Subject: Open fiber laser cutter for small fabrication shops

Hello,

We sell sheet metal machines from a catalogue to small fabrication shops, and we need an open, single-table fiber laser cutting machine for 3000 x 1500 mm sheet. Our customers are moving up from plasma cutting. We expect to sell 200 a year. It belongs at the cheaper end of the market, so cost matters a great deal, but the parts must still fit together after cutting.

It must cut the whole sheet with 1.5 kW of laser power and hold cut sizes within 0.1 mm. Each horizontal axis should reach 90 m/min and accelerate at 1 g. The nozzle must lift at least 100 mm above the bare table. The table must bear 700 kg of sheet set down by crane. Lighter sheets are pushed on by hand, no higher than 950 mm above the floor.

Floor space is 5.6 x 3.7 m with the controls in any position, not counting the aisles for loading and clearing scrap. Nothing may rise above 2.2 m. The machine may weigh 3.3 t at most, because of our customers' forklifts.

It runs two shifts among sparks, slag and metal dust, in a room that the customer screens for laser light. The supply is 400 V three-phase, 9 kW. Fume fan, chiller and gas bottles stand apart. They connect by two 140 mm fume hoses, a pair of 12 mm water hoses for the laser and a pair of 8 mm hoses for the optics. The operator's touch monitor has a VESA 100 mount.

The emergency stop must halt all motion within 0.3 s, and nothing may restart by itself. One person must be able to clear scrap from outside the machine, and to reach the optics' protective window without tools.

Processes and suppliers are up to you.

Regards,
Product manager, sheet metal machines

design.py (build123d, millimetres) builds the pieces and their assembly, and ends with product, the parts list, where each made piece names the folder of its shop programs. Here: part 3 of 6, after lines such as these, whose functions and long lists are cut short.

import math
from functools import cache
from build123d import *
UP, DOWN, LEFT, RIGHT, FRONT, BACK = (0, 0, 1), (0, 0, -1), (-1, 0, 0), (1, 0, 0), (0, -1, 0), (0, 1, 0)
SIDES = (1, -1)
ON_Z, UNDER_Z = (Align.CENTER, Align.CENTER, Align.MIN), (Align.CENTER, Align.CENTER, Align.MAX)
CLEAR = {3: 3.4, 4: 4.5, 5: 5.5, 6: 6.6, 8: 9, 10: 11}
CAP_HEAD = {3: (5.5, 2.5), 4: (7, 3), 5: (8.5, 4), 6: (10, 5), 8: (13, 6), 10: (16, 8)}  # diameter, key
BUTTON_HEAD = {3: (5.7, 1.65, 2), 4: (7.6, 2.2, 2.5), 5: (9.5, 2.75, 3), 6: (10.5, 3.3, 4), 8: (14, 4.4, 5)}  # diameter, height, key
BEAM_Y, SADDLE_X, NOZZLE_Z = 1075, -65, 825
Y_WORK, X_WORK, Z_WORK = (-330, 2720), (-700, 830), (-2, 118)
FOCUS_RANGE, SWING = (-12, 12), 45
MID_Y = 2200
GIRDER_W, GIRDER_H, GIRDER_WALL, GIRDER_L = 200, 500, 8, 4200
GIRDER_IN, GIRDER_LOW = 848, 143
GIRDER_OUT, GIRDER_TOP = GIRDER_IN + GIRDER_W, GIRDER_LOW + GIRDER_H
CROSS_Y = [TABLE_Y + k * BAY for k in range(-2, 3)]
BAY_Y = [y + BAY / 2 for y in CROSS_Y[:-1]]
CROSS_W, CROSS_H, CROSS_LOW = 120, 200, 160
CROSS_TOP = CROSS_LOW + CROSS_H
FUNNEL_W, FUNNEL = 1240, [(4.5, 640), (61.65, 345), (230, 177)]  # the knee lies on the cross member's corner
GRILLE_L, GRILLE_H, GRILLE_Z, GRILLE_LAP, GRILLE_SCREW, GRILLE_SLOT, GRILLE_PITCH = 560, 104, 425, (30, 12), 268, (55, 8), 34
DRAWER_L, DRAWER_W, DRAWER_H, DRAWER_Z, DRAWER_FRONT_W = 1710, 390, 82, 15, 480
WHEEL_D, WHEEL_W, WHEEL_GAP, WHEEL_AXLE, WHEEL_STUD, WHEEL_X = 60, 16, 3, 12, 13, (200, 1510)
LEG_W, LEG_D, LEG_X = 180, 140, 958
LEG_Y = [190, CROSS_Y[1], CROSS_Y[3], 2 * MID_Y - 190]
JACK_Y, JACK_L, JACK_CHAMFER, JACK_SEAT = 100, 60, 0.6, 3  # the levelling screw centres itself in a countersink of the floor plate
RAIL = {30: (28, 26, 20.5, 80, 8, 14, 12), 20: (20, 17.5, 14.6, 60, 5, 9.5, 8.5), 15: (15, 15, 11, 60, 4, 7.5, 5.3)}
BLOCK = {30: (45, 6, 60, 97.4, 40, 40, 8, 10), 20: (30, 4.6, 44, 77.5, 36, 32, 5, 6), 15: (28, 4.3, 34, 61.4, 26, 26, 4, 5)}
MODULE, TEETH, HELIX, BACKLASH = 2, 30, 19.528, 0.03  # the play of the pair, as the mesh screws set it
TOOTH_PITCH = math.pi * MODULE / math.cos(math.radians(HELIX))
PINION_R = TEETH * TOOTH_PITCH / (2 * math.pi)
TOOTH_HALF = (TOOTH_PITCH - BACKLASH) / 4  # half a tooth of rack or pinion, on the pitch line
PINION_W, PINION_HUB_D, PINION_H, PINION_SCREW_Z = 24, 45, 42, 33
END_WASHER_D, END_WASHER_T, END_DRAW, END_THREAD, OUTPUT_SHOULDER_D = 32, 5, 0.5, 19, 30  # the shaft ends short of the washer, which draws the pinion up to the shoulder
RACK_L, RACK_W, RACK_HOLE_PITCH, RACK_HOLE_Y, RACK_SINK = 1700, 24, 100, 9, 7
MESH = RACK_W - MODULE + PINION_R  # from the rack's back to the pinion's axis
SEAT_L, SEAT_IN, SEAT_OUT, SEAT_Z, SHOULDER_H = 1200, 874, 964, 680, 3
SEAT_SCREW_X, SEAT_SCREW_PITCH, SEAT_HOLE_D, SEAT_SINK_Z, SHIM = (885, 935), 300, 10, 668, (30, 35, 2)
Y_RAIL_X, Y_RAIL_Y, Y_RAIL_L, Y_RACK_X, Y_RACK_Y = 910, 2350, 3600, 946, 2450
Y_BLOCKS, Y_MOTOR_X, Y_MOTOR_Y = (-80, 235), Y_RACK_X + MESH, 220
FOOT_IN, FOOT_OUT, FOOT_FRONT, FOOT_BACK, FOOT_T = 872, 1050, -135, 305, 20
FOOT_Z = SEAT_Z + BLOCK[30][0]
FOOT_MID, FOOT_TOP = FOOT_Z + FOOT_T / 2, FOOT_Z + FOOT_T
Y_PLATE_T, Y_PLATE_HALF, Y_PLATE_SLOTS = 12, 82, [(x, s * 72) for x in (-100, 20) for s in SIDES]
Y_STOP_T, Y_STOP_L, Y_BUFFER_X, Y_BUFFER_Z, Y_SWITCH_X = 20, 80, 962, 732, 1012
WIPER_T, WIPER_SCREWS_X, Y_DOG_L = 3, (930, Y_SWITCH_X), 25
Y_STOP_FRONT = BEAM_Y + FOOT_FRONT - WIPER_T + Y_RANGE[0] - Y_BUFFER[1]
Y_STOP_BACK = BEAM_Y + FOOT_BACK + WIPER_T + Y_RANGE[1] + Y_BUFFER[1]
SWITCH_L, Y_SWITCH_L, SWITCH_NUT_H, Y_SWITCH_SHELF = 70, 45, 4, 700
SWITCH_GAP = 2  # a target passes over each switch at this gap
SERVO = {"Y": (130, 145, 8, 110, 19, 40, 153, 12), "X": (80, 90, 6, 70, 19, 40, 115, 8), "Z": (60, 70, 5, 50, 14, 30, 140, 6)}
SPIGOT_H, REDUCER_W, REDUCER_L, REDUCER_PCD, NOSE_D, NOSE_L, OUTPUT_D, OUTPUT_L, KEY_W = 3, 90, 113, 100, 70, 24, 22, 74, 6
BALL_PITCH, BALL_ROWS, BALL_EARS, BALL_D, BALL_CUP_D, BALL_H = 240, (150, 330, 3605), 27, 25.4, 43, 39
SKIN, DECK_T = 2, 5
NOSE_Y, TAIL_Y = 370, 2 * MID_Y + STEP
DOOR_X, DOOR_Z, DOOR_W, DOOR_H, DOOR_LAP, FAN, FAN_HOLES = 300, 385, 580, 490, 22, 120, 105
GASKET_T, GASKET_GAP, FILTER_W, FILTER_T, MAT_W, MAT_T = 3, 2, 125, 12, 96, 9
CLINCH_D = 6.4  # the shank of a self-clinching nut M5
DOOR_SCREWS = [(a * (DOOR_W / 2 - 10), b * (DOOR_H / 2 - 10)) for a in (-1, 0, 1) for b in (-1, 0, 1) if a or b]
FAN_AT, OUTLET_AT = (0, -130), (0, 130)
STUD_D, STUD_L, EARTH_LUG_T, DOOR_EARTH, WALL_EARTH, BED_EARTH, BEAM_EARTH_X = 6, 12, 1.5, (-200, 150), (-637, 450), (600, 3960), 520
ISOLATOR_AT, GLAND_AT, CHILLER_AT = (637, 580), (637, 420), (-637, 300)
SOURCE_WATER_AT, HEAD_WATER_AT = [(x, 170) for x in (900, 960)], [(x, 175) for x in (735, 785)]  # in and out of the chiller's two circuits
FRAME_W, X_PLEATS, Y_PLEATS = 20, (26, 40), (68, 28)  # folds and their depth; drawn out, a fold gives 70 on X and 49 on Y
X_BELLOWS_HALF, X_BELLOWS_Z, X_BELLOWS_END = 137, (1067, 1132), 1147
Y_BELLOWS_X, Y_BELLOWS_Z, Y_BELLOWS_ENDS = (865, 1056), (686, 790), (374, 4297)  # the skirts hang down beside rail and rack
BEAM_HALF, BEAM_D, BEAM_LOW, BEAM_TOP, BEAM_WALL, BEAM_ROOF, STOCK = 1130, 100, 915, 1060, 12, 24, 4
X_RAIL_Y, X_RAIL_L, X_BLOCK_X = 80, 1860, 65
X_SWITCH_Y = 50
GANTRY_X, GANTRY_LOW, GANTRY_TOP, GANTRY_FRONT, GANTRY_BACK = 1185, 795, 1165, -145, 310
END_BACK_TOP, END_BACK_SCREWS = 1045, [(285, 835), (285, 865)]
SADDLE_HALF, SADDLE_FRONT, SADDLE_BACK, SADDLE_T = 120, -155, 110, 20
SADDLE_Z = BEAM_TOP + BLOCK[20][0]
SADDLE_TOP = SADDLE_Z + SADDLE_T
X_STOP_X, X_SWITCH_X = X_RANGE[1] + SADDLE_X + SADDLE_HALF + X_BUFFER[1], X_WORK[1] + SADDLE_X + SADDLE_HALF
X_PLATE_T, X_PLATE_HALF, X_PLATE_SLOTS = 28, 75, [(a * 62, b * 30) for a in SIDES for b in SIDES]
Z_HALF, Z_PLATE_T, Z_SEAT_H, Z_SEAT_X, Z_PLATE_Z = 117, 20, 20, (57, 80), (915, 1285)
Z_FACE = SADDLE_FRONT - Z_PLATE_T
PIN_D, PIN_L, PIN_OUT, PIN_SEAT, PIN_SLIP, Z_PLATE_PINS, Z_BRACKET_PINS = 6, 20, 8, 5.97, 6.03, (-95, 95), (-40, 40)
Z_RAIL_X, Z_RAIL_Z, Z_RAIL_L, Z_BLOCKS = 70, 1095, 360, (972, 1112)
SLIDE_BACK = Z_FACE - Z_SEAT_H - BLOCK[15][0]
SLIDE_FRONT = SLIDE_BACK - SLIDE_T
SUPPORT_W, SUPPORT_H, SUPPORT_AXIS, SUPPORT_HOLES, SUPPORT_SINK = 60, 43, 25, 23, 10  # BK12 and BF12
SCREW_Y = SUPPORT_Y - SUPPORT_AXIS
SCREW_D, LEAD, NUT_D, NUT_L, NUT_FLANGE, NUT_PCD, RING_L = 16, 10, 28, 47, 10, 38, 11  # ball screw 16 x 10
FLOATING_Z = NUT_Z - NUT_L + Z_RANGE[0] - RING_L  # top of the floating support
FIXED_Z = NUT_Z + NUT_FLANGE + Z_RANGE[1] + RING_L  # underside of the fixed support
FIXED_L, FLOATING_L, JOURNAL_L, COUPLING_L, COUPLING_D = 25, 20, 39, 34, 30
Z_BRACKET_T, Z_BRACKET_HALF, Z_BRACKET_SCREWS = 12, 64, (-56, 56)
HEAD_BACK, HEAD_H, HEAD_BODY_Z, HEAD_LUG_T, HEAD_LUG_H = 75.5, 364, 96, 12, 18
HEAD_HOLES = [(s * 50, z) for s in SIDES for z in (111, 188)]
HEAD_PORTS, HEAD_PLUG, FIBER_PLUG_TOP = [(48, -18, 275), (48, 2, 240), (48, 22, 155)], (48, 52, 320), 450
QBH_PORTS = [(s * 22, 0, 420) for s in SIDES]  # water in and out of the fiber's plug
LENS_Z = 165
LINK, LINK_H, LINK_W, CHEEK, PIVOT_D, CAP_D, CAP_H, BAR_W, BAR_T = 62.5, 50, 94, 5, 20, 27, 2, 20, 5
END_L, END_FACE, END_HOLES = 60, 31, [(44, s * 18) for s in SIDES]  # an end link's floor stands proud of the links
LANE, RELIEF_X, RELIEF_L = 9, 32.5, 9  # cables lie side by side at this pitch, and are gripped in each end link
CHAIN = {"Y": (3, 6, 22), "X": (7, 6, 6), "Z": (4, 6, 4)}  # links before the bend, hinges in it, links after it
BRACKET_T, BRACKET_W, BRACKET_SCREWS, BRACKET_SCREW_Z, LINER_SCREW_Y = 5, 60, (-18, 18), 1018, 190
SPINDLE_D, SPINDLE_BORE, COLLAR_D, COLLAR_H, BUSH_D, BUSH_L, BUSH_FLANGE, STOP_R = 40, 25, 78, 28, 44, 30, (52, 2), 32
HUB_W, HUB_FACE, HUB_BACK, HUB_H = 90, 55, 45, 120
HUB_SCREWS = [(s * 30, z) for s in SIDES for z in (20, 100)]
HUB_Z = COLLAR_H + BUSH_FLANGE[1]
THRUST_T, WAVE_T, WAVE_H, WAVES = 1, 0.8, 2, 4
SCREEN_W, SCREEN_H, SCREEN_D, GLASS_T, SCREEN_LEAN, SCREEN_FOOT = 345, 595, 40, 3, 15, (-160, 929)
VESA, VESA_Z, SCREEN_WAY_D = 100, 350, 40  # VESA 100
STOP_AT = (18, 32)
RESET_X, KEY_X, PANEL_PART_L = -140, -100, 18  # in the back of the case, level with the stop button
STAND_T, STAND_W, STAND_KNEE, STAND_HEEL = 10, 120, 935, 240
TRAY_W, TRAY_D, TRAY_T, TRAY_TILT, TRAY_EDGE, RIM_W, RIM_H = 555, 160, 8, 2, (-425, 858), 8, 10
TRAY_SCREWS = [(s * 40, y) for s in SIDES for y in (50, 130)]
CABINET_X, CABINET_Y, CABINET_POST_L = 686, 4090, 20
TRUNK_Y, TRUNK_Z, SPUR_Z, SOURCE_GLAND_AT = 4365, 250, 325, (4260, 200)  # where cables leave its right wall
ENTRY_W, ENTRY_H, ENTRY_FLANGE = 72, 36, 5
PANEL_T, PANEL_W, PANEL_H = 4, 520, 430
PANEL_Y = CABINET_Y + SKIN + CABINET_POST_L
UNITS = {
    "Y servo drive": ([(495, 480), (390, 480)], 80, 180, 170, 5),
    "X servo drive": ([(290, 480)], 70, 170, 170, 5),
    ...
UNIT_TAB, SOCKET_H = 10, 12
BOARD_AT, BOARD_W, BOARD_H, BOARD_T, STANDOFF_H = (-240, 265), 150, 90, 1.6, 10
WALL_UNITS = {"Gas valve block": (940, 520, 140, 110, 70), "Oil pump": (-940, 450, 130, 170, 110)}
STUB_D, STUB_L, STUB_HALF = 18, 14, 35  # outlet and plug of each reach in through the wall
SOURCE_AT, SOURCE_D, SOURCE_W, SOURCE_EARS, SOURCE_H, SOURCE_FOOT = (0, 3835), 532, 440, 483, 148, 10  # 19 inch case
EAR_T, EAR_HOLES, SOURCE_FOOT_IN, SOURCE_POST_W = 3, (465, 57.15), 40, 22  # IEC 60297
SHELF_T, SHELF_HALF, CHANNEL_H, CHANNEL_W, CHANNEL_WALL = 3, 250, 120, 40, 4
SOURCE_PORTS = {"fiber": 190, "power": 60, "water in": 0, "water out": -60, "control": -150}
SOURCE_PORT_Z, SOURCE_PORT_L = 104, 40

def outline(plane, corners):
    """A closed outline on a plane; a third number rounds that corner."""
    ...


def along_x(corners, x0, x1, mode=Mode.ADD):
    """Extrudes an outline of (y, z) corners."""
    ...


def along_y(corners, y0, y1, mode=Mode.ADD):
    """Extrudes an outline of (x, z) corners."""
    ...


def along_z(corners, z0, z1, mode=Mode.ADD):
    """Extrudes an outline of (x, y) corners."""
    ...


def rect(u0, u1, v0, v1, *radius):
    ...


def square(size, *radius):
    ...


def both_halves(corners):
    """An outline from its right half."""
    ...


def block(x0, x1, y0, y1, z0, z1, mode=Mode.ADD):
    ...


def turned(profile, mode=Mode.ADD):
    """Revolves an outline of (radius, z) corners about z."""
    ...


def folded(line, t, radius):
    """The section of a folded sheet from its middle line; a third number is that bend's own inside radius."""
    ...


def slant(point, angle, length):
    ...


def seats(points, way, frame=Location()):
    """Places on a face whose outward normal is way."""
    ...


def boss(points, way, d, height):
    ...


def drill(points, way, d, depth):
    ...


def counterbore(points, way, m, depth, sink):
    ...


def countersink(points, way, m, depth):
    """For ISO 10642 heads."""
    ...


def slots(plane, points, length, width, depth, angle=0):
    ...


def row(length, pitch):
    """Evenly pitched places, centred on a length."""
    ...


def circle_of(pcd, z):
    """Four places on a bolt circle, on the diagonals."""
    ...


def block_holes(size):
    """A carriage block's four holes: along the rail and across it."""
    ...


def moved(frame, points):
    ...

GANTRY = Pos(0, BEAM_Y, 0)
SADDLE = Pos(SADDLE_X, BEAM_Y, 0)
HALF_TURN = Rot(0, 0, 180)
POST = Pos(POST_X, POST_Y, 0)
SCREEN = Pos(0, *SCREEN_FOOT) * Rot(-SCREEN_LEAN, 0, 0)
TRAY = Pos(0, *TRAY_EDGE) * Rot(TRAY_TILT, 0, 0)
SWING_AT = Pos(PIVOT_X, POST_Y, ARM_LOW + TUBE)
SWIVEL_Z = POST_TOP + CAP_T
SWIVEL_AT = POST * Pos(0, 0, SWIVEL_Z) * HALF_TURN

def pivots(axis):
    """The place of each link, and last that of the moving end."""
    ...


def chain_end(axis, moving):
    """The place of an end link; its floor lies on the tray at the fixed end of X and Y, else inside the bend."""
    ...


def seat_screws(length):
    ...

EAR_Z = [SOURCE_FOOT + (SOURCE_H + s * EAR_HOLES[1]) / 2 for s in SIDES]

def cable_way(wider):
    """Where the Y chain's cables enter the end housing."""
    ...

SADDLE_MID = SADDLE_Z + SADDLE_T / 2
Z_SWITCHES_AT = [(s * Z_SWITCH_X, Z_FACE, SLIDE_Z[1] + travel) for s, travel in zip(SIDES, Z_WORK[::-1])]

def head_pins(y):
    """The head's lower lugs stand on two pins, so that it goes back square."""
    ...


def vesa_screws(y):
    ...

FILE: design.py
@cache
def make_screen_stand():
    """One strip carries the tray, the hub and the screen."""
    y, t = -HUB_FACE - STAND_T / 2, STAND_T
    toe, heel = [p[1:] for p in moved(TRAY, [(0, v, -TRAY_T - t / 2) for v in (30, STAND_HEEL)])]
    back, top = [p[1:] for p in moved(SCREEN, [(0, SCREEN_D + t / 2, z) for z in (0, VESA_Z + VESA / 2 + 20)])]
    neck = (y, back[1] + (y - back[0]) / math.tan(math.radians(SCREEN_LEAN)))
    behind = Vector(*BACK).rotate(Axis.X, -SCREEN_LEAN)
    with BuildPart() as stand:
        along_x(folded([toe, heel, (y, STAND_KNEE), neck, top], t, t), -STAND_W / 2, STAND_W / 2)
        drill([(x, y - t / 2, SWIVEL_Z + HUB_Z + z) for x, z in HUB_SCREWS], FRONT, CLEAR[8], t)
        drill(moved(SCREEN, vesa_screws(SCREEN_D + t)), behind, 5.5, t)
        drill(moved(SCREEN, [(0, SCREEN_D + t, VESA_Z)]), behind, SCREEN_WAY_D, t)  # cable way
        drill(moved(TRAY, [(x, v, -TRAY_T) for x, v in TRAY_SCREWS]), Vector(*UP).rotate(Axis.X, TRAY_TILT), 5, t)
    return stand.part


@cache
def make_keyboard_tray():
    with BuildPart() as tray:
        along_z(both_halves([(TRAY_W / 2, 0, 10), (TRAY_W / 2, TRAY_D, 1)]), -TRAY_T, 0)
        countersink([(x, y, 0) for x, y in TRAY_SCREWS], UP, 5, TRAY_T)
    return tray.part


@cache
def make_tray_rim():
    """Stands on the tray's rear edge, and keeps the keyboard on."""
    with BuildPart() as rim:
        block(1 - TRAY_W / 2, TRAY_W / 2 - 1, -RIM_W, 0, 0, RIM_H)
    return rim.part


@cache
def make_screen_case():
    """A shallow pan behind the screen's glass; its corners are welded."""
    x, back, t, gap = SCREEN_W / 2 - SKIN / 2, SCREEN_D - SKIN / 2, SKIN, 2 * SKIN + 0.5
    with BuildPart() as case:
        along_z(folded([(-x, GLASS_T), (-x, back), (x, back), (x, GLASS_T)], t, t), gap, SCREEN_H - gap)
        along_x(folded([(GLASS_T, t / 2), (back, t / 2), (back, SCREEN_H - t / 2), (GLASS_T, SCREEN_H - t / 2)], t, t), gap - SCREEN_W / 2, SCREEN_W / 2 - gap)
        drill(vesa_screws(SCREEN_D), BACK, CLEAR[4], t)
        drill([(0, SCREEN_D, VESA_Z)], BACK, SCREEN_WAY_D, t)  # cable way
        drill([(SCREEN_W / 2, STOP_AT[0], STOP_AT[1])], RIGHT, 16.25, t)
        drill([(u, SCREEN_D, STOP_AT[1]) for u in (RESET_X, KEY_X)], BACK, 16.25, t)
    return case.part


# ---------------------------------------------------------------- bought: screws and small parts

def socket_in(top, key, depth):
    with BuildSketch(Plane.XY.offset(top)) as socket:
        RegularPolygon(key / 2, 6, major_radius=False)
    extrude(socket.sketch, -depth, mode=Mode.SUBTRACT)


def hexagon(across, z0, z1):
    with BuildSketch(Plane.XY.offset(z0)) as section:
        RegularPolygon(across / 2, 6, major_radius=False)
    extrude(section.sketch, z1 - z0)


def ring(inner, outer, z0, z1, mode=Mode.ADD):
    turned(rect(inner / 2, outer / 2, z0, z1), mode)


@cache
def make_cap_screw(m, length):
    d, key = CAP_HEAD[m]
    with BuildPart() as screw:
        turned([(0, -length), (m / 2, -length), (m / 2, 0), (d / 2, 0), (d / 2, m), (0, m)])
        socket_in(m, key, 0.55 * m)
    return screw.part


@cache
def make_button_screw(m, length):
    d, h, key = BUTTON_HEAD[m]
    with BuildPart() as screw:
        turned([(0, -length), (m / 2, -length), (m / 2, 0), (d / 2, 0), (d / 2, 0.3 * h), (0.65 * key, h), (0, h)])
        socket_in(h, key, 0.6 * h)
    return screw.part


@cache
def make_countersunk_screw(m, length):
    with BuildPart() as screw:
        turned([(0, -length), (m / 2, -length), (m / 2, -0.62 * m), (1.12 * m, 0), (0, 0)])
        socket_in(0, BUTTON_HEAD[m][2], 0.4 * m)
    return screw.part


@cache
def make_set_screw(m, length):
    with BuildPart() as screw:
        Cylinder(m / 2, length, align=UNDER_Z)
        socket_in(0, m / 2, 0.7 * m)
    return screw.part


@cache
def make_thumb_screw(m, length):
    """Low form, DIN 653."""
    with BuildPart() as screw:
        turned([(0, -length), (m / 2, -length), (m / 2, 0), (2 * m, 0), (2 * m, 0.8 * m, 0.5), (0, 0.8 * m)])
    return screw.part


@cache
def make_levelling_screw():
    with BuildPart() as screw:
        turned([(0, -JACK_L), (10 - JACK_CHAMFER, -JACK_L), (10, JACK_CHAMFER - JACK_L), (10, 0), (0, 0)])
        hexagon(30, 0, 12.5)
    return screw.part


@cache
def make_nut(d, across, height):
    with BuildPart() as nut:
        hexagon(across, 0, height)
        Hole(d / 2)
    return nut.part


@cache
def make_lock_nut(d, across, steel, height):
    """With a nylon insert, ISO 10511."""
    with BuildPart() as nut:
        hexagon(across, 0, steel)
        ring(0, 0.9 * across, steel, height)
        Hole(d / 2)
    return nut.part


@cache
def make_earth_stud():
    """Self-clinching; its head lies flush in the sheet's far face."""
    with BuildPart() as stud:
        Cylinder(STUD_D / 2, STUD_L, align=ON_Z)
    return stud.part


@cache
def make_clinch_nut():
    with BuildPart() as nut:
        ring(5, 8.7, 0, 2)
        ring(5, CLINCH_D, -0.9, 0)
    return nut.part


@cache
def make_ring(inner, outer, height):
    with BuildPart() as washer:
        ring(inner, outer, 0, height)
    return washer.part


@cache
def make_wave_washer():
    """As it is squeezed under the nut."""
    steps, inner, outer = 8 * WAVES, SPINDLE_D / 2 + 0.25, BUSH_FLANGE[0] / 2
    lift = lambda k: (WAVE_H - WAVE_T) * (0, 0, 0.25, 0.75, 1, 1, 0.75, 0.25)[k % 8]
    section = lambda k: Face(Wire.make_polygon([(*slant((0, 0), 360 * k / steps, r), z) for r, z in rect(inner, outer, lift(k), lift(k) + WAVE_T)]))
    with BuildPart() as washer:
        for first in (0, steps // 2):
            loft([section(first + k) for k in range(steps // 2 + 1)], ruled=True)
    return washer.part


@cache
def make_grommet(bore, d, length, flange):
    """A sleeve that lines a hole, with its flange on z = 0."""
    with BuildPart() as grommet:
        turned([(bore / 2, -length), (d / 2, -length), (d / 2, 0), (flange / 2, 0), (flange / 2, 2), (bore / 2, 2, 1)])
    return grommet.part


@cache
def make_edge_guard():
    t, inside = 1.5, GANTRY_BACK - SKIN
    with BuildPart() as guard:
        along_y(cable_way(0), inside, GANTRY_BACK)
        along_y(cable_way(5), inside - t, inside)
        along_y(cable_way(-t), inside - t, GANTRY_BACK, Mode.SUBTRACT)
    return guard.part


@cache
def make_dowel(d, length):
    with BuildPart() as dowel:
        Cylinder(d / 2, length, align=ON_Z)
        chamfer(dowel.edges().filter_by(GeomType.CIRCLE), 0.6)
    return dowel.part


@cache
def make_standoff():
    with BuildPart() as standoff:
        hexagon(5.5, 0, STANDOFF_H)
        Cylinder(1.5, 6, align=UNDER_Z)
        drill([(0, 0, STANDOFF_H)], UP, 3, 7)
    return standoff.part


@cache
def make_shim():
    """A pack of leaves, slotted so that each slides in round its screw."""
    w, length, t = SHIM
    with BuildPart() as shim:
        along_z(rect(-w / 2, w / 2, -length / 2, length / 2, 2), 0, t)
        slots(Plane.XY.offset(t), [(0, length / 2)], length + CLEAR[8], CLEAR[8], t, 90)
    return shim.part


@cache
def make_end_washer():
    with BuildPart() as washer:
        Cylinder(END_WASHER_D / 2, END_WASHER_T, align=ON_Z)
        countersink([(0, 0, END_WASHER_T)], UP, 8, END_WASHER_T)
    return washer.part


@cache
def make_wheel():
    with BuildPart() as wheel:
        turned([(WHEEL_AXLE / 2 + 0.03, 0), (WHEEL_D / 2, 0, 2), (WHEEL_D / 2, WHEEL_W, 2), (WHEEL_AXLE / 2 + 0.03, WHEEL_W)])
    return wheel.part


@cache
def make_wheel_stud():
    """Stud and inner race; z = 0 on the collar that seats."""
    r, low, high = WHEEL_AXLE / 2, WHEEL_GAP - 0.05, WHEEL_GAP + WHEEL_W + 0.05
    with BuildPart() as stud:
        turned([(0, -WHEEL_STUD), (4, -WHEEL_STUD), (4, 0), (r + 4, 0), (r + 4, low), (r, low), (r, high), (r + 3, high), (r + 3, high + 2), (0, high + 2)])
        socket_in(high + 2, 5, 5)
    return stud.part


@cache
def make_buffer(d, h, m, stud):
    """A barrel of co-polyester that folds under a blow and takes up its energy."""
    with BuildPart() as buffer:
        turned([(0, -stud), (m / 2, -stud), (m / 2, 0), (0.35 * d, 0), (d / 2, 0.3 * h, d / 4), (d / 2, 0.7 * h, d / 4), (0.35 * d, h), (0, h)])
    return buffer.part


@cache
def make_limit_switch(length):
    """Inductive barrel switch, M12 x 1; it senses at z = 0."""
    with BuildPart() as switch:
        turned([(0, 0), (6, 0), (6, 10 - length), (4.5, 10 - length), (4.5, -length), (0, -length)])
    return switch.part


@cache
def make_ball_unit():
    with BuildPart() as unit:
        with BuildSketch():
            Ellipse(BALL_EARS + 8, BALL_CUP_D / 2 + 1)
        extrude(amount=SKIN)
        turned([(0, 0), (BALL_CUP_D / 2, 0), (BALL_CUP_D / 2, 26, 6), (BALL_D / 2 - 1, BALL_H - 8), (0, BALL_H - 8)])
        with Locations((0, 0, BALL_H - BALL_D / 2)):
            Sphere(BALL_D / 2)
        drill([(s * BALL_EARS, 0, SKIN) for s in SIDES], UP, CLEAR[5], SKIN)
    return unit.part


@cache
def make_flanged_bush():
    (flange, t), r = BUSH_FLANGE, SPINDLE_D / 2 + 0.02
    with BuildPart() as bush:
        turned([(r, t - BUSH_L), (BUSH_D / 2, t - BUSH_L), (BUSH_D / 2, 0), (flange / 2, 0), (flange / 2, t), (r, t)])
    return bush.part


@cache
def make_panel_fitting(d, head, height, tail, bore):
    """A gland or a bulkhead union; its nut goes on from behind."""
    with BuildPart() as fitting:
        hexagon(head, 0, 7)
        turned([(0, -tail), (d / 2, -tail), (d / 2, 7), (head / 2 - 1, 7), (head / 2 - 1, height, 3), (0, height)])
        Hole(bore / 2)
    return fitting.part


# ---------------------------------------------------------------- bought: guides and drives

def rail_section(size, play):
    width, h, waist = RAIL[size][:3]
    w, n = width / 2 + play, waist / 2 + play
    return both_halves([(w, -play), (w, 0.45 * h), (n, 0.58 * h), (n, 0.68 * h), (w, 0.8 * h), (w, 0.95 * h + play), (w - 0.05 * h, h + play)])


@cache
def make_rail(size, length):
    _, h, _, pitch, m, head, sink = RAIL[size]
    with BuildPart() as rail:
        along_x(rail_section(size, 0), -length / 2, length / 2)
        with Locations(*[(x, 0, h) for x in row(length, pitch)]):
            CounterBoreHole(CLEAR[m] / 2, head / 2, sink, h)
    return rail.part


@cache
def make_rail_block(size):
    h, gap, w, length, _, _, m, deep = BLOCK[size]
    with BuildPart() as carriage:
        block(-0.35 * length, 0.35 * length, -w / 2, w / 2, gap, h)
        block(-length / 2, length / 2, 0.7 - w / 2, w / 2 - 0.7, gap, h - 1.5)  # end caps with their wipers
        along_x(rail_section(size, 0.1), -length, length, Mode.SUBTRACT)
        drill([(u, v, h) for u, v in block_holes(size)], UP, m, deep)
    return carriage.part


HELIX_LEAN = math.tan(math.radians(HELIX))
FLANK_LEAN = math.tan(math.radians(20)) / math.cos(math.radians(HELIX))


@cache
def make_rack():
    """Its back lies on y = 0; a tooth gap is centred on each end."""
    line, root, half = RACK_W - MODULE, RACK_W - 2.25 * MODULE, TOOTH_HALF
    tip, foot = half - MODULE * FLANK_LEAN, half + (line - root) * FLANK_LEAN
    middles = [(k + 0.5) * TOOTH_PITCH - RACK_L / 2 - HELIX_LEAN * RACK_W / 2 for k in range(-2, round(RACK_L / TOOTH_PITCH) + 2)]
    teeth = [corner for x in middles for corner in [(x - foot, root), (x - tip, RACK_W), (x + tip, RACK_W), (x + foot, root)]]
    with BuildPart() as rack:
        extrude(outline(Plane.XY, [(teeth[0][0], 0), *teeth, (teeth[-1][0], 0)]), RACK_W * math.hypot(1, HELIX_LEAN), dir=(HELIX_LEAN, 0, 1))
        block(-RACK_L / 2, RACK_L / 2, -1, RACK_W + 1, -1, RACK_W + 1, Mode.INTERSECT)
        counterbore([(x, RACK_HOLE_Y, RACK_W) for x in row(RACK_L, RACK_HOLE_PITCH)], UP, 6, RACK_W, RACK_SINK)
    return rack.part


def keyed(d, z0, z1, play=0.0, mode=Mode.ADD):
    """A shaft with its DIN 6885 key toward +x, or the bore that takes it."""
    ring(0, d + play, z0, z1, mode)
    block(0, d / 2 + 2.5 + 3 * play, -KEY_W / 2 - play / 2, KEY_W / 2 + play / 2, z0, z1, mode)


@cache
def make_pinion():
    """At its lower face a tooth points toward -y."""
    base, tip, root = PINION_R * math.cos(math.atan(FLANK_LEAN)), PINION_R + MODULE, PINION_R - 1.25 * MODULE
    roll = lambda r: math.tan(a := math.acos(min(1, base / r))) - a
    half = lambda r: math.degrees(TOOTH_HALF / PINION_R + roll(PINION_R) - roll(r))
    with BuildPart() as pinion:
        with BuildSketch(mode=Mode.PRIVATE) as wheel:
            with BuildLine():
                for k in range(TEETH):
                    middle = 360 * k / TEETH - 90
                    flanks = [[slant((0, 0), middle + s * half(r), r) for r in (root, PINION_R, tip)] for s in (-1, 1)]
                    for flank in flanks:
                        ThreePointArc(*flank)
                    Line(flanks[0][2], flanks[1][2])
                    Line(flanks[1][0], slant((0, 0), middle + 360 / TEETH - half(root), root))
            make_face()
        add(Solid.extrude_linear_with_rotation(wheel.face(), (0, 0, 0), (0, 0, PINION_W), math.degrees(PINION_W * HELIX_LEAN / PINION_R)))
        ring(0, PINION_HUB_D, PINION_W, PINION_H)
        keyed(OUTPUT_D, 0, PINION_H, 0.02, Mode.SUBTRACT)
        drill([(0, 0, 0)], DOWN, END_WASHER_D + 1, END_WASHER_T)
        drill([(PINION_HUB_D / 2, 0, PINION_SCREW_Z)], RIGHT, 6, PINION_HUB_D / 2 - OUTPUT_D / 2)
    return pinion.part

@cache
def make_reducer(axis):
    """Planetary 5 to 1; z = 0 on the face that seats."""
    flange, pcd, m, spigot = SERVO[axis][:4]
    with BuildPart() as reducer:
        ring(0, NOSE_D, -NOSE_L, 0)
        along_z(square(REDUCER_W, 10), 0, 25)
        ring(0, REDUCER_W - 4, 25, 75)
        along_z(square(max(flange, REDUCER_W), 8), 75, REDUCER_L)
        turned([(0, -NOSE_L), (OUTPUT_D / 2 + 0.03, -NOSE_L), (OUTPUT_D / 2 + 0.03, 19.95), (33, 19.95), (33, 62), (20.03, 62),
                (20.03, REDUCER_L - SPIGOT_H - 1), (spigot / 2 + 0.02, REDUCER_L - SPIGOT_H - 1), (spigot / 2 + 0.02, REDUCER_L), (0, REDUCER_L)], Mode.SUBTRACT)
        drill(circle_of(REDUCER_PCD, 0), DOWN, 6, 14)
        drill(circle_of(pcd, REDUCER_L), UP, m, 2 * m + 2)
    return reducer.part


OUTPUT_END = END_WASHER_T + END_DRAW - OUTPUT_L


@cache
def make_reducer_output():
    """Shaft and planet carrier; the shaft has a shoulder, and a centre hole DIN 332 with thread M8."""
    with BuildPart() as output:
        turned([(0, OUTPUT_END), (OUTPUT_D / 2, OUTPUT_END), (OUTPUT_D / 2, 20), (32, 20), (32, 61.9), (8.5, 61.9), (8.5, 35), (0, 35)])
        ring(0, OUTPUT_SHOULDER_D, PINION_H - OUTPUT_L, -NOSE_L - 0.5)
        keyed(OUTPUT_D, OUTPUT_END, PINION_H - OUTPUT_L)
        drill([(0, 0, OUTPUT_END)], DOWN, 8, END_THREAD)
    return output.part


@cache
def make_reducer_input():
    """Sun gear and the hub for the motor's shaft."""
    shaft, length = SERVO["Y"][4:6]
    with BuildPart() as sun:
        turned([(0, 35.1), (8, 35.1), (8, 62), (20, 62), (20, REDUCER_L - 8), (0, REDUCER_L - 8)])
        keyed(shaft, REDUCER_L - length, REDUCER_L, 0.02, Mode.SUBTRACT)
    return sun.part


BRAKE_PLUG = 20  # below the power plug


def servo_plug(axis, encoder, side):
    """Where a lead enters the motor's power or encoder plug."""
    flange, length = SERVO[axis][0], SERVO[axis][6]
    return flange / 2 + 9, side * 12, length - (15 if encoder else 55)


@cache
def make_servo(axis):
    """Stator and housing with the encoder's cap; the shaft points down from z = 0."""
    flange, pcd, m, spigot, shaft, _, length, t = SERVO[axis]
    clear = pcd / math.sqrt(8) - CAP_HEAD[m][0] / 2 - 1.5
    with BuildPart() as servo:
        along_z(square(flange, 5), 0, length - 35)
        for a in SIDES:
            for b in SIDES:
                block(a * clear, a * flange, b * clear, b * flange, t, length, Mode.SUBTRACT)
        ring(0, spigot, -SPIGOT_H, 0)
        ring(0, 0.72 * flange, length - 35, length)
        for encoder in (False, True):
            x, y, z = servo_plug(axis, encoder, 1)
            block(flange / 4, x + 9, -y, y, z - 9, z + 9)
        if axis == "Z":
            x, y, z = servo_plug(axis, False, 1)
            block(flange / 4, x + 9, -y, y, z - BRAKE_PLUG - 6, z - BRAKE_PLUG + 6)
        r, bore = shaft / 2 + 0.03, flange / 4 + 0.5
        turned([(0, -SPIGOT_H), (r, -SPIGOT_H), (r, 19.95), (bore, 19.95), (bore, length - 44.95), (r, length - 44.95), (r, length - 14), (0, length - 14)], Mode.SUBTRACT)
        drill(circle_of(pcd, t), UP, CLEAR[m], t)
    return servo.part


@cache
def make_servo_rotor(axis):
    flange, _, _, _, shaft, reach, length, _ = SERVO[axis]
    with BuildPart() as rotor:
        ring(0, shaft, -reach, length - 15)
        ring(0, flange / 2, 20, length - 45)
        if axis != "Z":
            keyed(shaft, -reach, -8)
    return rotor.part


@cache
def make_ball_screw():
    """Ends turned for BK12 and BF12 supports; the thread is drawn at its major diameter."""
    low, high, r = FLOATING_Z - 2, FIXED_Z + 3, SCREW_D / 2
    top = FIXED_Z + JOURNAL_L
    with BuildPart() as screw:
        turned([(0, low - 14), (5, low - 14), (5, low), (r, low), (r, high), (6, high), (6, top), (5, top), (5, top + 15), (0, top + 15)])
    return screw.part


@cache
def make_ball_nut():
    with BuildPart() as nut:
        ring(0, 48, 0, NUT_FLANGE)
        block(-24, 24, -20, 20, 0, NUT_FLANGE, Mode.INTERSECT)
        ring(0, NUT_D, -NUT_L, 0)
        drill(circle_of(NUT_PCD, NUT_FLANGE), UP, CLEAR[5], NUT_FLANGE)
        drill([(0, 0, NUT_FLANGE)], UP, SCREW_D + 0.4, NUT_L + NUT_FLANGE)
    return nut.part


@cache
def make_screw_support(length, bore):
    """Housing with the outer rings; its foot faces +y."""
    front = SUPPORT_AXIS - SUPPORT_H
    with BuildPart() as support:
        along_z(rect(-SUPPORT_W / 2, SUPPORT_W / 2, front, SUPPORT_AXIS, 2), 0, length)
        drill([(0, 0, length)], UP, bore + 0.06, length)
        ring(0, bore + 6, length / 2 - 3, length / 2 + 3, Mode.SUBTRACT)
        counterbore([(s * SUPPORT_HOLES, front, length / 2) for s in SIDES], FRONT, 6, SUPPORT_H, SUPPORT_SINK)
    return support.part


@cache
def make_support_bearing(length, bore, journal, z0, z1):
    """Inner rings, balls and spacer of a support."""
    with BuildPart() as bearing:
        ring(journal, bore, z0, z1)
        ring(journal, bore + 5.9, length / 2 - 2.97, length / 2 + 2.97)
    return bearing.part


COUPLING_SCREWS = [(10, -8, z) for z in (5.5, COUPLING_L - 5.5)]


@cache
def make_coupling():
    """Jaw coupling with two slit clamp hubs, 10 and 14."""
    with BuildPart() as coupling:
        ring(10, COUPLING_D, 0, COUPLING_L)
        ring(0, SERVO["Z"][4], COUPLING_L / 2 - 2, COUPLING_L, Mode.SUBTRACT)
        for z in (0, COUPLING_L - 11):
            block(0, COUPLING_D, -0.6, 0.6, z, z + 11, Mode.SUBTRACT)
        drill([(x, y - 8, z) for x, y, z in COUPLING_SCREWS], FRONT, 6, 12)
        drill(COUPLING_SCREWS, FRONT, CLEAR[3], 8)
        drill(COUPLING_SCREWS, FRONT, 3, 20)
    return coupling.part


# ---------------------------------------------------------------- bought: cutting head, chains, bellows

@cache
def make_cutting_head():
    """z = 0 at the nozzle's tip; from the top: QBH plug, collimator, focus unit, window, sensor body."""
    with BuildPart() as head:
        along_z(both_halves([(34, HEAD_BACK), (34, -20), (18, -35)]), HEAD_BODY_Z, 275)
        along_z(rect(-38, 38, HEAD_BACK - 41, HEAD_BACK, 4), 198, 323)  # focus motor and its driver
        for z in {z for _, z in HEAD_HOLES}:
            along_y(rect(-60, 60, z - HEAD_LUG_H / 2, z + HEAD_LUG_H / 2, 5), HEAD_BACK - HEAD_LUG_T, HEAD_BACK)
        turned([(0, 18), (17, 18), (17, 34), (20, 34), (20, 82), (29, 82), (29, HEAD_BODY_Z), (22.5, HEAD_BODY_Z), (22.5, 337), (17.5, 337),
                (17.5, 352), (14, HEAD_H), (10, HEAD_H), (10, FIBER_PLUG_TOP - 20), (6, FIBER_PLUG_TOP), (0, FIBER_PLUG_TOP)])
        boss([(s * 22, -30, 106) for s in SIDES], FRONT, 12, 14)  # screws of the window's drawer
        for x, y, z in HEAD_PORTS + [HEAD_PLUG]:
            boss([(x, y, z)], DOWN, 13, 30)
            boss([(30, y, z - 24)], RIGHT, 10, x - 30)
        for x, y, z in QBH_PORTS:
            boss([(x, y, z)], DOWN, 13, 30)
            boss([(0, y, z - 24)], (x, 0, 0), 10, abs(x))
        counterbore([(x, HEAD_BACK - HEAD_LUG_T, z) for x, z in HEAD_HOLES], FRONT, 6, HEAD_LUG_T, 6.5)
        low, high = LENS_Z + FOCUS_RANGE[0], LENS_Z + 30 + FOCUS_RANGE[1]
        turned([(0, 18), (5, 18), (13, low - 10), (13, low), (20.05, low), (20.05, high), (13, high), (13, 260), (3, 335), (0, 335)], Mode.SUBTRACT)  # the beam's way
    return head.part


@cache
def make_focus_lens():
    with BuildPart() as lens:
        turned([(0, 12), (15, 13), (15, 0), (20, 0), (20, 30), (15, 30), (15, 17), (0, 19)])
    return lens.part


@cache
def make_head_lock_ring():
    with BuildPart() as lock:
        turned([(14.1, 15), (24, 15), (26, 18), (26, 34), (17, 34), (17, 18), (14.1, 18)])
        with PolarLocations(27, 12):
            Cylinder(2.5, 40, align=ON_Z, mode=Mode.SUBTRACT)
    return lock.part


@cache
def make_nozzle():
    with BuildPart() as nozzle:
        turned([(1, 0), (2.5, 0), (14, 8), (14, 11), (5.5, 11), (5.5, 16), (4, 16)])
    return nozzle.part


def cheek(x, x0, x1, y):
    """A round cheek about the pivot at x, running out square between x0 and x1."""
    boss([(x, y, 0)], BACK, LINK_H, CHEEK)
    block(x0, x1, y, y + CHEEK, -LINK_H / 2, LINK_H / 2)


OUTER_CHEEK = LINK_W / 2 - CHEEK
INNER_CHEEK = OUTER_CHEEK - 0.3 - CHEEK
LINK_FACE = LINK_W / 2 + 0.2  # the stubs stand a little proud, and take the caps


def stub(x):
    boss([(x, INNER_CHEEK, 0)], BACK, PIVOT_D, LINK_FACE - INNER_CHEEK)
    drill([(x, LINK_FACE, 0)], BACK, 10, 8)


def eye(x):
    drill([(x, LINK_W / 2, 0)], BACK, PIVOT_D + 0.3, CHEEK)


@cache
def make_chain_link():
    h, middle = LINK_H / 2, LINK / 2
    with BuildPart() as link:
        block(0, LINK - 17, OUTER_CHEEK, LINK_W / 2, -h, h)
        block(17, LINK, INNER_CHEEK, INNER_CHEEK + CHEEK, -h, h)
        drill([(LINK, LINK_W / 2, 0)], BACK, LINK_H + 1, CHEEK)
        drill([(0, INNER_CHEEK + CHEEK, 0)], BACK, LINK_H + 1, CHEEK)
        boss([(0, OUTER_CHEEK, 0), (LINK, INNER_CHEEK, 0)], BACK, LINK_H, CHEEK)
        block(middle - 4, middle + 4, INNER_CHEEK, LINK_W / 2, -h, h)
        for s in SIDES:
            block(middle - BAR_W / 2, middle + BAR_W / 2, 0, INNER_CHEEK, s * h, s * (h - BAR_T))
        stub(LINK)
        eye(0)
        mirror(about=Plane.XZ)
    return link.part


@cache
def make_chain_end(moving):
    way, y = (1, OUTER_CHEEK) if moving else (-1, INNER_CHEEK)
    with BuildPart() as end:
        cheek(0, 0, way * END_L, y)
        block(way * (LINK_H / 2 + 3), way * END_L, 0, LINK_W / 2 if moving else y + CHEEK, -END_FACE, BAR_T - LINK_H / 2)
        (eye if moving else stub)(0)
        mirror(about=Plane.XZ)
        drill([(way * x, v, BAR_T - LINK_H / 2) for x, v in END_HOLES], UP, CLEAR[5], END_FACE)
    return end.part


@cache
def make_strain_relief():
    """A slit rubber block in an end link; each cable lies in a hole of its own."""
    with BuildPart() as relief:
        block(-RELIEF_L / 2, RELIEF_L / 2, -INNER_CHEEK, INNER_CHEEK, BAR_T - LINK_H / 2, 2 * LANE)
        drill([(RELIEF_L / 2, u * LANE, v * LANE) for u in range(-3, 4) for v in (-1, 0, 1)], RIGHT, LANE - 1, RELIEF_L)
    return relief.part


@cache
def make_cable_entry():
    """A slit rubber block that buttons into the cabinet's wall; its holes all run right through"""
    w, h, lip = ENTRY_W / 2, ENTRY_H / 2, ENTRY_FLANGE
    with BuildPart() as entry:
        along_x(rect(-w, w, -h, h, 4), -RELIEF_L, 0)
        along_x(rect(-w - lip, w + lip, -h - lip, h + lip, 4 + lip), 0, lip)
        drill([(lip, u * LANE, v * LANE) for u in range(-3, 4) for v in (-1, 0, 1)], RIGHT, LANE - 1, RELIEF_L + lip)
    return entry.part


@cache
def make_chain_cap():
    with BuildPart() as cap:
        turned([(0, -7), (5, -7), (5, 0), (CAP_D / 2, 0), (CAP_D / 2 - 2, CAP_H), (0, CAP_H)])
    return cap.part


@cache
def make_bellows(width, height, length, folds, depth):
    """An upturned U along z, with a stiff frame at each end."""
    def section(z, outer, inner):
        x, top = width / 2, height
        corners = [(outer - x, 0), (outer - x, top - outer), (x - outer, top - outer), (x - outer, 0), (x - inner, 0), (x - inner, top - inner), (inner - x, top - inner), (inner - x, 0)]
        return Face(Wire.make_polygon([(u, v, z) for u, v in corners]))
    half = (length - 4) / (2 * folds)
    pleats = [section(2 + k * half, depth * (k % 2), depth * (k % 2) + 2) for k in range(2 * folds + 1)]
    frames = [section(z, 0, FRAME_W) for z in (0, 1.5, length - 1.5, length)]
    with BuildPart() as bellows:
        loft(frames[:2] + pleats + frames[2:], ruled=True, clean=False)
    return bellows.part


# ---------------------------------------------------------------- bought: console and electrics

@cache
def make_screen():
    """Open-frame touch monitor behind one pane of glass."""
    with BuildPart() as screen:
        along_y(rect(-SCREEN_W / 2, SCREEN_W / 2, 0, SCREEN_H, 3), 0, GLASS_T)
        block(12 - SCREEN_W / 2, SCREEN_W / 2 - 12, GLASS_T, 22, 60, SCREEN_H - 12)
        boss(vesa_screws(22), BACK, 12, SCREEN_D - SKIN - 22)
        block(-15, 0, 22, 30, VESA_Z - 8, VESA_Z + 8)  # socket
        drill(vesa_screws(SCREEN_D - SKIN), BACK, 4, 10)
    return screen.part


@cache
def make_stop_button():
    with BuildPart() as button:
        turned([(0, -30), (8, -30), (8, 0), (11, 0), (11, 7), (7, 7), (7, 10), (15, 10), (15, 22, 7), (0, 22)])
    return button.part


@cache
def make_panel_part(height, key=0):
    """A button, key switch or socket for a 16 mm hole."""
    with BuildPart() as part:
        turned([(0, -PANEL_PART_L), (8, -PANEL_PART_L), (8, 0), (10, 0), (10, 2), (7, 2), (7, height, 0.5), (0, height)])
        if key:
            along_y(rect(-8, 8, height - 1, height + key, 0.8), -1, 1)
    return part.part


@cache
def make_main_switch_handle():
    with BuildPart() as handle:
        ring(0, 22, -14, 0)
        along_z(square(64, 6), 0, 8)
        ring(0, 48, 8, 18)
        along_z(rect(-7, 7, -28, 28, 4), 18, 32)
    return handle.part


@cache
def make_main_switch():
    with BuildPart() as switch:
        along_z(square(56, 4), -62, 0)
        drill([(0, 0, 0)], UP, 22, 14)
    return switch.part


@cache
def make_fan():
    with BuildPart() as fan:
        along_z(square(FAN, 7), 0, 25)
        ring(42, FAN - 5, 0, 25, Mode.SUBTRACT)
        with Locations((0, 0, 12.5)):
            with PolarLocations(39, 7):
                Box(40, 26, 2, rotation=(35, 0, 0))
        drill(circle_of(FAN_HOLES * math.sqrt(2), 25), UP, CLEAR[4], 25)
    return fan.part


@cache
def make_filter():
    """A louvred cover over the mat."""
    with BuildPart() as cover:
        along_z(square(FILTER_W, 5), 0, FILTER_T)
        along_z(square(MAT_W), 0, MAT_T, Mode.SUBTRACT)
        slots(Plane.XY.offset(FILTER_T), [(0, v) for v in row(110, 11)], 90, 7, FILTER_T - MAT_T)
        drill(circle_of(FAN_HOLES * math.sqrt(2), FILTER_T), UP, CLEAR[4], FILTER_T)
    return cover.part


@cache
def make_filter_mat():
    with BuildPart() as mat:
        along_z(square(MAT_W), 0, MAT_T)
    return mat.part


@cache
def make_door_gasket():
    """Drawn free; the service panel squeezes it by a third."""
    w, h = DOOR_W / 2, DOOR_H / 2
    with BuildPart() as gasket:
        along_y(rect(-w, w, -h, h, 8), 0, GASKET_T)
        along_y(rect(DOOR_LAP - w, w - DOOR_LAP, DOOR_LAP - h, h - DOOR_LAP, 10), 0, GASKET_T, Mode.SUBTRACT)
        drill([(u, GASKET_T, v) for u, v in DOOR_SCREWS], BACK, CLEAR[5], GASKET_T)
    return gasket.part


def socket_heights(name):
    _, _, h, _, count = UNITS[name]
    return [(k - (count - 1) / 2) * h / (count + 0.5) for k in range(count)]


@cache
def make_unit(name):
    """A panel unit with its two mounting tabs and a column of sockets; its back lies on y = 0."""
    _, w, h, d, _ = UNITS[name]
    with BuildPart() as unit:
        along_z(rect(-w / 2, w / 2, 0, d, 2), -h / 2, h / 2)
        block(-w / 2 + 4, w / 2 - 4, 0, SKIN, -h / 2 - UNIT_TAB, h / 2 + UNIT_TAB)
        for z in socket_heights(name):
            block(-14, 14, d, d + SOCKET_H, z - 7, z + 7)
        if "drive" in name:
            for x in row(w + 10, 10):
                block(x - 2.5, x + 2.5, 6, 40, -h, h, Mode.SUBTRACT)  # cooling fins
        drill([(0, SKIN, s * (h + UNIT_TAB) / 2) for s in SIDES], BACK, CLEAR[4], SKIN)
    return unit.part


def wall_unit(name):
    """A unit on the outside of the rear wall, with its tabs and stubs; its back lies on y = 0."""
    _, _, w, h, d = WALL_UNITS[name]
    with BuildPart() as unit:
        along_z(rect(-w / 2, w / 2, 0, d, 6), -h / 2, h / 2)
        block(-w / 2 + 8, w / 2 - 8, 0, SKIN, -h / 2 - UNIT_TAB, h / 2 + UNIT_TAB)
        boss([(s * STUB_HALF, 0, 0) for s in SIDES], FRONT, STUB_D, STUB_L)
        drill([(0, SKIN, s * (h + UNIT_TAB) / 2) for s in SIDES], BACK, CLEAR[4], SKIN)
    return unit.part


@cache
def make_gas_valve_block():
    """The hoses from the oxygen and nitrogen supplies come to the two inlets under it."""
    _, _, _, h, d = WALL_UNITS["Gas valve block"]
    with BuildPart() as valves:
        add(wall_unit("Gas valve block"))
        boss([(s * STUB_HALF, d / 2, -h / 2) for s in SIDES], DOWN, 20, 25)
    return valves.part


@cache
def make_oil_pump():
    """Its clear tank shows the level, and is filled through the cap on top."""
    _, _, _, h, d = WALL_UNITS["Oil pump"]
    with BuildPart() as pump:
        add(wall_unit("Oil pump"))
        boss([(STUB_HALF, d - 30, h / 2)], UP, 36, 15)
    return pump.part


@cache
def make_laser_source():
    """Its front with handles, key and stop faces -x; fiber, water and plugs face +x."""
    x, y, low, high = SOURCE_D / 2, SOURCE_W / 2, SOURCE_FOOT, SOURCE_FOOT + SOURCE_H
    with BuildPart() as source:
        block(-x, x, -y, y, low, high)
        block(-x - EAR_T, -x, -SOURCE_EARS / 2, SOURCE_EARS / 2, low, high)
        drill([(-x, s * EAR_HOLES[0] / 2, z) for s in SIDES for z in EAR_Z], RIGHT, 7.5, EAR_T)
        boss([(a * (x - SOURCE_FOOT_IN), b * (y - SOURCE_FOOT_IN), 0) for a in SIDES for b in SIDES], UP, 30, low)
        for s in SIDES:
            along_y(folded([(-x, low + 25), (-x - 42, low + 25), (-x - 42, high - 25), (-x, high - 25)], 12, 8), s * (y - 15) - 6, s * (y - 15) + 6)
        boss([(-x, v, SOURCE_PORT_Z) for v in (-150, 40)], LEFT, 28, 28)
        boss([(x, v, SOURCE_PORT_Z) for v in SOURCE_PORTS.values()], RIGHT, 24, SOURCE_PORT_L)
    return source.part


@cache
def make_oil_distributor():
    with BuildPart() as distributor:
        block(-45, 45, 0, 8, -10, 10)
        block(-18, 18, 8, 30, -10, 10)
        drill([(x, 8, 0) for x in (-30, 30)], BACK, CLEAR[6], 8)
    return distributor.part


@cache
def make_earth_lug():
    with BuildPart() as lug:
        along_z(rect(-7, 24, -7, 7, 3), 0, EARTH_LUG_T)
        boss([(12, 0, 3.5)], RIGHT, 7, 12)  # crimp barrel
        drill([(0, 0, EARTH_LUG_T)], UP, CLEAR[6], EARTH_LUG_T)
    return lug.part


# ---------------------------------------------------------------- places

SIDED = [Location(), HALF_TURN]  # right, then left


def sided(x, y, z, frame=Location()):
    """A right and a left copy, the left one turned half round."""
    return [frame * Pos(s * x, y, z) * turn for s, turn in zip(SIDES, SIDED)]


def on(places, points, way):
    """Screws on each of several copies."""
    return [seat for at in places for seat in seats(points, way, at)]


LENGTHWISE = Rot(0, 0, 90)
UPRIGHT = Plane((0, 0, 0), x_dir=UP, z_dir=FRONT).location
OUTWARD = Plane((0, 0, 0), x_dir=LEFT, z_dir=BACK).location
GIRDERS = sided(GIRDER_IN + GIRDER_W / 2, MID_Y, GIRDER_LOW + GIRDER_H / 2)
FEET = [Pos(s * LEG_X, y, 0) * SIDED[y == LEG_Y[-1]] for s in SIDES for y in LEG_Y]
DRAWERS = [Pos(-GIRDER_OUT, y, DRAWER_Z) for y in BAY_Y]
WHEELS = [seat for at in DRAWERS for s in SIDES for seat in seats([(x, s * DRAWER_W / 2, WHEEL_D / 2 - DRAWER_Z) for x in WHEEL_X], (0, s, 0), at)]
GRILLES = [at for y in BAY_Y for at in sided(FUNNEL_W / 2, y, GRILLE_Z)]
SHIMS = [Pos(s * x, Y_RAIL_Y + y, GIRDER_TOP) for s in SIDES for x, y in seat_screws(Y_RAIL_L)]
Y_RAILS = [Pos(s * Y_RAIL_X, Y_RAIL_Y, SEAT_Z) * LENGTHWISE for s in SIDES]
Y_RACKS = [Pos(s * Y_RACK_X, Y_RACK_Y + k * RACK_L / 2, SEAT_Z) * Rot(0, 0, -90 * s) for s in SIDES for k in (-1, 1)]
X_RAILS = [GANTRY * Pos(0, s * X_RAIL_Y, BEAM_TOP) for s in SIDES]
X_RACK = GANTRY * Pos(0, -MESH, BEAM_TOP)
Z_RAILS = [SADDLE * Pos(s * Z_RAIL_X, Z_FACE - Z_SEAT_H, Z_RAIL_Z) * UPRIGHT for s in SIDES]
Y_MOTOR_PLATES = sided(Y_MOTOR_X, Y_MOTOR_Y, FOOT_TOP, GANTRY)
X_MOTOR_PLATE = SADDLE * Pos(0, 0, SADDLE_TOP)
REDUCERS = [at * Pos(0, 0, Y_PLATE_T) for at in Y_MOTOR_PLATES] + [X_MOTOR_PLATE * Pos(0, 0, X_PLATE_T)]
Y_SERVOS = [at * Pos(0, 0, REDUCER_L) * HALF_TURN for at in REDUCERS[:2]]
X_SERVO = REDUCERS[2] * Pos(0, 0, REDUCER_L)
Z_AXIS = SADDLE * Pos(0, SCREW_Y, 0)
Z_SERVO = Z_AXIS * Pos(0, 0, Z_PLATE_Z[1] + Z_BRACKET_T) * LENGTHWISE
PUSH_PLATES = sided(FOOT_OUT, Y_MOTOR_Y, FOOT_Z, GANTRY) + [SADDLE * Pos(0, SADDLE_BACK, SADDLE_Z) * LENGTHWISE]
Y_STOP_FACES = [(Y_STOP_FRONT, 1), (Y_STOP_BACK, -1)]
DOORS = [Pos(s * DOOR_X, TAIL_Y + GASKET_GAP, DOOR_Z) for s in SIDES]
FILTERS = [at * Pos(x, SKIN, z) * OUTWARD for at in DOORS for x, z in (FAN_AT, OUTLET_AT)]
PIVOTS = [SWING_AT, SWIVEL_AT]
HUBS = [at * Pos(0, 0, HUB_Z) for at in PIVOTS]
STOP_BUTTON = seats([(SCREEN_W / 2, *STOP_AT)], RIGHT, POST * SCREEN)[0]
RESET_BUTTON, KEY_SWITCH = seats([(x, SCREEN_D, STOP_AT[1]) for x in (RESET_X, KEY_X)], BACK, POST * SCREEN)
ISOLATOR, GLAND, CHILLER_SOCKET = seats([(x, TAIL_Y, z) for x, z in (ISOLATOR_AT, GLAND_AT, CHILLER_AT)], BACK)
GLANDS = [GLAND, *seats([(CABINET_X, *SOURCE_GLAND_AT)], RIGHT)]
SOURCE_UNIONS, HEAD_UNIONS = [seats([(x, TAIL_Y, z) for x, z in places], BACK) for places in (SOURCE_WATER_AT, HEAD_WATER_AT)]
INWARD = OUTWARD * Rot(180, 0, 90)  # a lug on the rear wall or a service panel points down
EARTH_STUDS = [Pos(*BED_EARTH, GIRDER_LOW), Pos(WALL_EARTH[0], TAIL_Y, WALL_EARTH[1]) * INWARD] + [at * Pos(DOOR_EARTH[0], SKIN, DOOR_EARTH[1]) * INWARD for at in DOORS]
EARTH_LUGS = [at * Pos(0, 0, t) for at, t in zip(EARTH_STUDS, (SHELF_T, SKIN, SKIN, SKIN))] + [GANTRY * Plane((BEAM_EARTH_X, BEAM_D, BRACKET_SCREW_Z), x_dir=DOWN, z_dir=BACK).location]
SOURCE = Pos(*SOURCE_AT, GIRDER_LOW + SHELF_T)
BEHIND_WALL = Pos(0, 0, -SKIN) * Rot(180, 0, 0)
Y_SWITCH_Y = (BEAM_Y + FOOT_FRONT + Y_WORK[0], BEAM_Y + FOOT_BACK + WIPER_T + Y_DOG_L + Y_WORK[1])
Y_SWITCHES = [Pos(Y_SWITCH_X, y, FOOT_Z - SWITCH_GAP) for y in Y_SWITCH_Y]
X_SWITCHES = [GANTRY * Pos(s * X_SWITCH_X, X_SWITCH_Y, SADDLE_Z - SWITCH_GAP) for s in SIDES]
Z_SWITCHES = seats([(x, SLIDE_BACK + SWITCH_GAP, z) for x, _, z in Z_SWITCHES_AT], FRONT, SADDLE)
SWITCH_NUTS = ([Pos(Y_SWITCH_X, y, z) for y in Y_SWITCH_Y for z in (Y_SWITCH_SHELF, Y_SWITCH_SHELF - WIPER_T - SWITCH_NUT_H)]
               + [GANTRY * Pos(s * X_SWITCH_X, X_SWITCH_Y, BEAM_TOP) for s in SIDES] + seats(Z_SWITCHES_AT, FRONT, SADDLE))
Y_BELLOWS_SIZE = (Y_BELLOWS_X[1] - Y_BELLOWS_X[0], Y_BELLOWS_Z[1] - Y_BELLOWS_Z[0])
X_BELLOWS_SIZE = (2 * X_BELLOWS_HALF, X_BELLOWS_Z[1] - X_BELLOWS_Z[0])
FOOT_ENDS = (BEAM_Y + FOOT_FRONT - WIPER_T, BEAM_Y + FOOT_BACK + WIPER_T)
Y_DOG = seats([(Y_SWITCH_X, FOOT_ENDS[1], FOOT_MID)], BACK)[0]  # it reaches the rear switch well ahead of the pinion
SADDLE_ENDS = (SADDLE_X - SADDLE_HALF - WIPER_T, SADDLE_X + SADDLE_HALF + WIPER_T)
PIN_IN = PIN_L - PIN_OUT
Z_PINS = (seats([(x, SADDLE_FRONT + PIN_IN, SADDLE_MID) for x in Z_PLATE_PINS], FRONT, SADDLE)
          + seats([(x, SADDLE_FRONT - Z_PLATE_T / 2, Z_PLATE_Z[1] - PIN_IN) for x in Z_BRACKET_PINS], UP, SADDLE) + seats(head_pins(SLIDE_FRONT + PIN_IN), FRONT, SADDLE))


def y_bellows(back):
    return [Plane((s * sum(Y_BELLOWS_X) / 2, back, Y_BELLOWS_Z[0]), x_dir=RIGHT, z_dir=FRONT).location for s in SIDES]


def x_bellows(left):
    return [Plane((left, BEAM_Y, X_BELLOWS_Z[0]), x_dir=BACK, z_dir=RIGHT).location]


def in_mesh(rack, reducer):
    """A reducer's output, turned so that its pinion meshes with the rack."""
    x, y, z = (rack.inverse() * reducer).position
    gap = HELIX_LEAN * (z - OUTPUT_L - RACK_W / 2) - RACK_L / 2
    return rack * Pos(x, y, z) * Rot(0, 0, math.degrees((gap - x) / PINION_R) % (360 / TEETH))


OUTPUTS = [in_mesh(rack, reducer) for rack, reducer in zip((Y_RACKS[0], Y_RACKS[2], X_RACK), REDUCERS)]
PINIONS = [at * Pos(0, 0, -OUTPUT_L) for at in OUTPUTS]


def caps(axis):
    return [seat for at in pivots(axis) for s in SIDES for seat in seats([(0, s * LINK_FACE, 0)], (0, s, 0), at)]


def chain_nuts(axis):
    """Pressed into the tray from below, under the fixed end."""
    return seats([(-x, y, -END_FACE - SKIN) for x, y in END_HOLES], DOWN, chain_end(axis, False))


def chain_screws(axis, moving):
    return seats([(x if moving else -x, y, BAR_T - LINK_H / 2) for x, y in END_HOLES], UP, chain_end(axis, moving))


def end_back_seats(x, inward):
    return [seat for s in SIDES for seat in seats([(s * x, y, z) for y, z in END_BACK_SCREWS], (-s if inward else s, 0, 0), GANTRY)]


def unit_places(name):
    return [Pos(x, PANEL_Y + PANEL_T, z) for x, z in UNITS[name][0]]


PINION_BODIES, ROTOR_BODIES = ["Y pinion right", "Y pinion left", "X pinion"], ["Y rotor right", "Y rotor left", "X rotor"]
WHEEL_BODIES, WHEEL_DRAWERS = [f"drawer wheel {k + 1}" for k in range(len(WHEELS))], [f"drawer {k // 4 + 1}" for k in range(len(WHEELS))]


def link_bodies(axis):
    return [f"{axis} link {k + 1}" for k in range(sum(CHAIN[axis]) - 1)]


# For each piece: the body that carries it (or one for each copy), and the places of its copies
LAYOUT = {
    "Way cover bellows Y front": ("frame", y_bellows(FOOT_ENDS[0])),
    "Way cover bellows Y rear": ("frame", y_bellows(Y_BELLOWS_ENDS[1])),
    "Way cover bellows X left": ("gantry", x_bellows(-X_BELLOWS_END)),
    "Way cover bellows X right": ("gantry", x_bellows(SADDLE_ENDS[1])),
    "Cable chain link Y": (link_bodies("Y"), pivots("Y")[:-1]),
    "Cable chain cap Y": ([body for body in ["frame", *link_bodies("Y")] for _ in SIDES], caps("Y")),
    "Cable chain fixed end Y": ("frame", [chain_end("Y", False)]),
    "Cable chain moving end Y": ("gantry", [chain_end("Y", True)]),
    "Cable chain strain relief Y": (["frame", "gantry"], [chain_end("Y", False) * Pos(-RELIEF_X, 0, 0), chain_end("Y", True) * Pos(RELIEF_X, 0, 0)]),
    "Y chain screw, thread lock": (["frame"] * 2 + ["gantry"] * 2, chain_screws("Y", False) + chain_screws("Y", True)),
    "Cable chain link X": (link_bodies("X"), pivots("X")[:-1]),
    "Cable chain cap X": ([body for body in ["gantry", *link_bodies("X")] for _ in SIDES], caps("X")),
    "Cable chain fixed end X": ("gantry", [chain_end("X", False)]),
    "Cable chain moving end X": ("saddle", [chain_end("X", True)]),
    "Cable chain strain relief X": (["gantry", "saddle"], [chain_end("X", False) * Pos(-RELIEF_X, 0, 0), chain_end("X", True) * Pos(RELIEF_X, 0, 0)]),
    "X chain screw, thread lock": (["gantry"] * 2 + ["saddle"] * 2, chain_screws("X", False) + chain_screws("X", True)),
    "Cable chain link Z": (link_bodies("Z"), pivots("Z")[:-1]),
    "Cable chain cap Z": ([body for body in ["saddle", *link_bodies("Z")] for _ in SIDES], caps("Z")),
    "Cable chain fixed end Z": ("saddle", [chain_end("Z", False)]),
    "Cable chain moving end Z": ("slide", [chain_end("Z", True)]),
    "Cable chain strain relief Z": (["saddle", "slide"], [chain_end("Z", False) * Pos(-RELIEF_X, 0, 0), chain_end("Z", True) * Pos(RELIEF_X, 0, 0)]),
    "Z chain screw, thread lock": (["saddle"] * 2 + ["slide"] * 2, chain_screws("Z", False) + chain_screws("Z", True)),
    "Chain tray nut": (["frame"] * 2 + ["gantry"] * 2, chain_nuts("Y") + chain_nuts("X")),
    "Side girder": ("frame", GIRDERS),
    "Girder cap": ("frame", [at * turn * Pos(0, GIRDER_L / 2, 0) for at in GIRDERS for turn in SIDED]),
    "Cross member": ("frame", [Pos(0, y, CROSS_LOW + CROSS_H / 2) for y in CROSS_Y]),
    "Front bulkhead": ("frame", [Pos(0, CROSS_Y[0], CROSS_TOP)]),
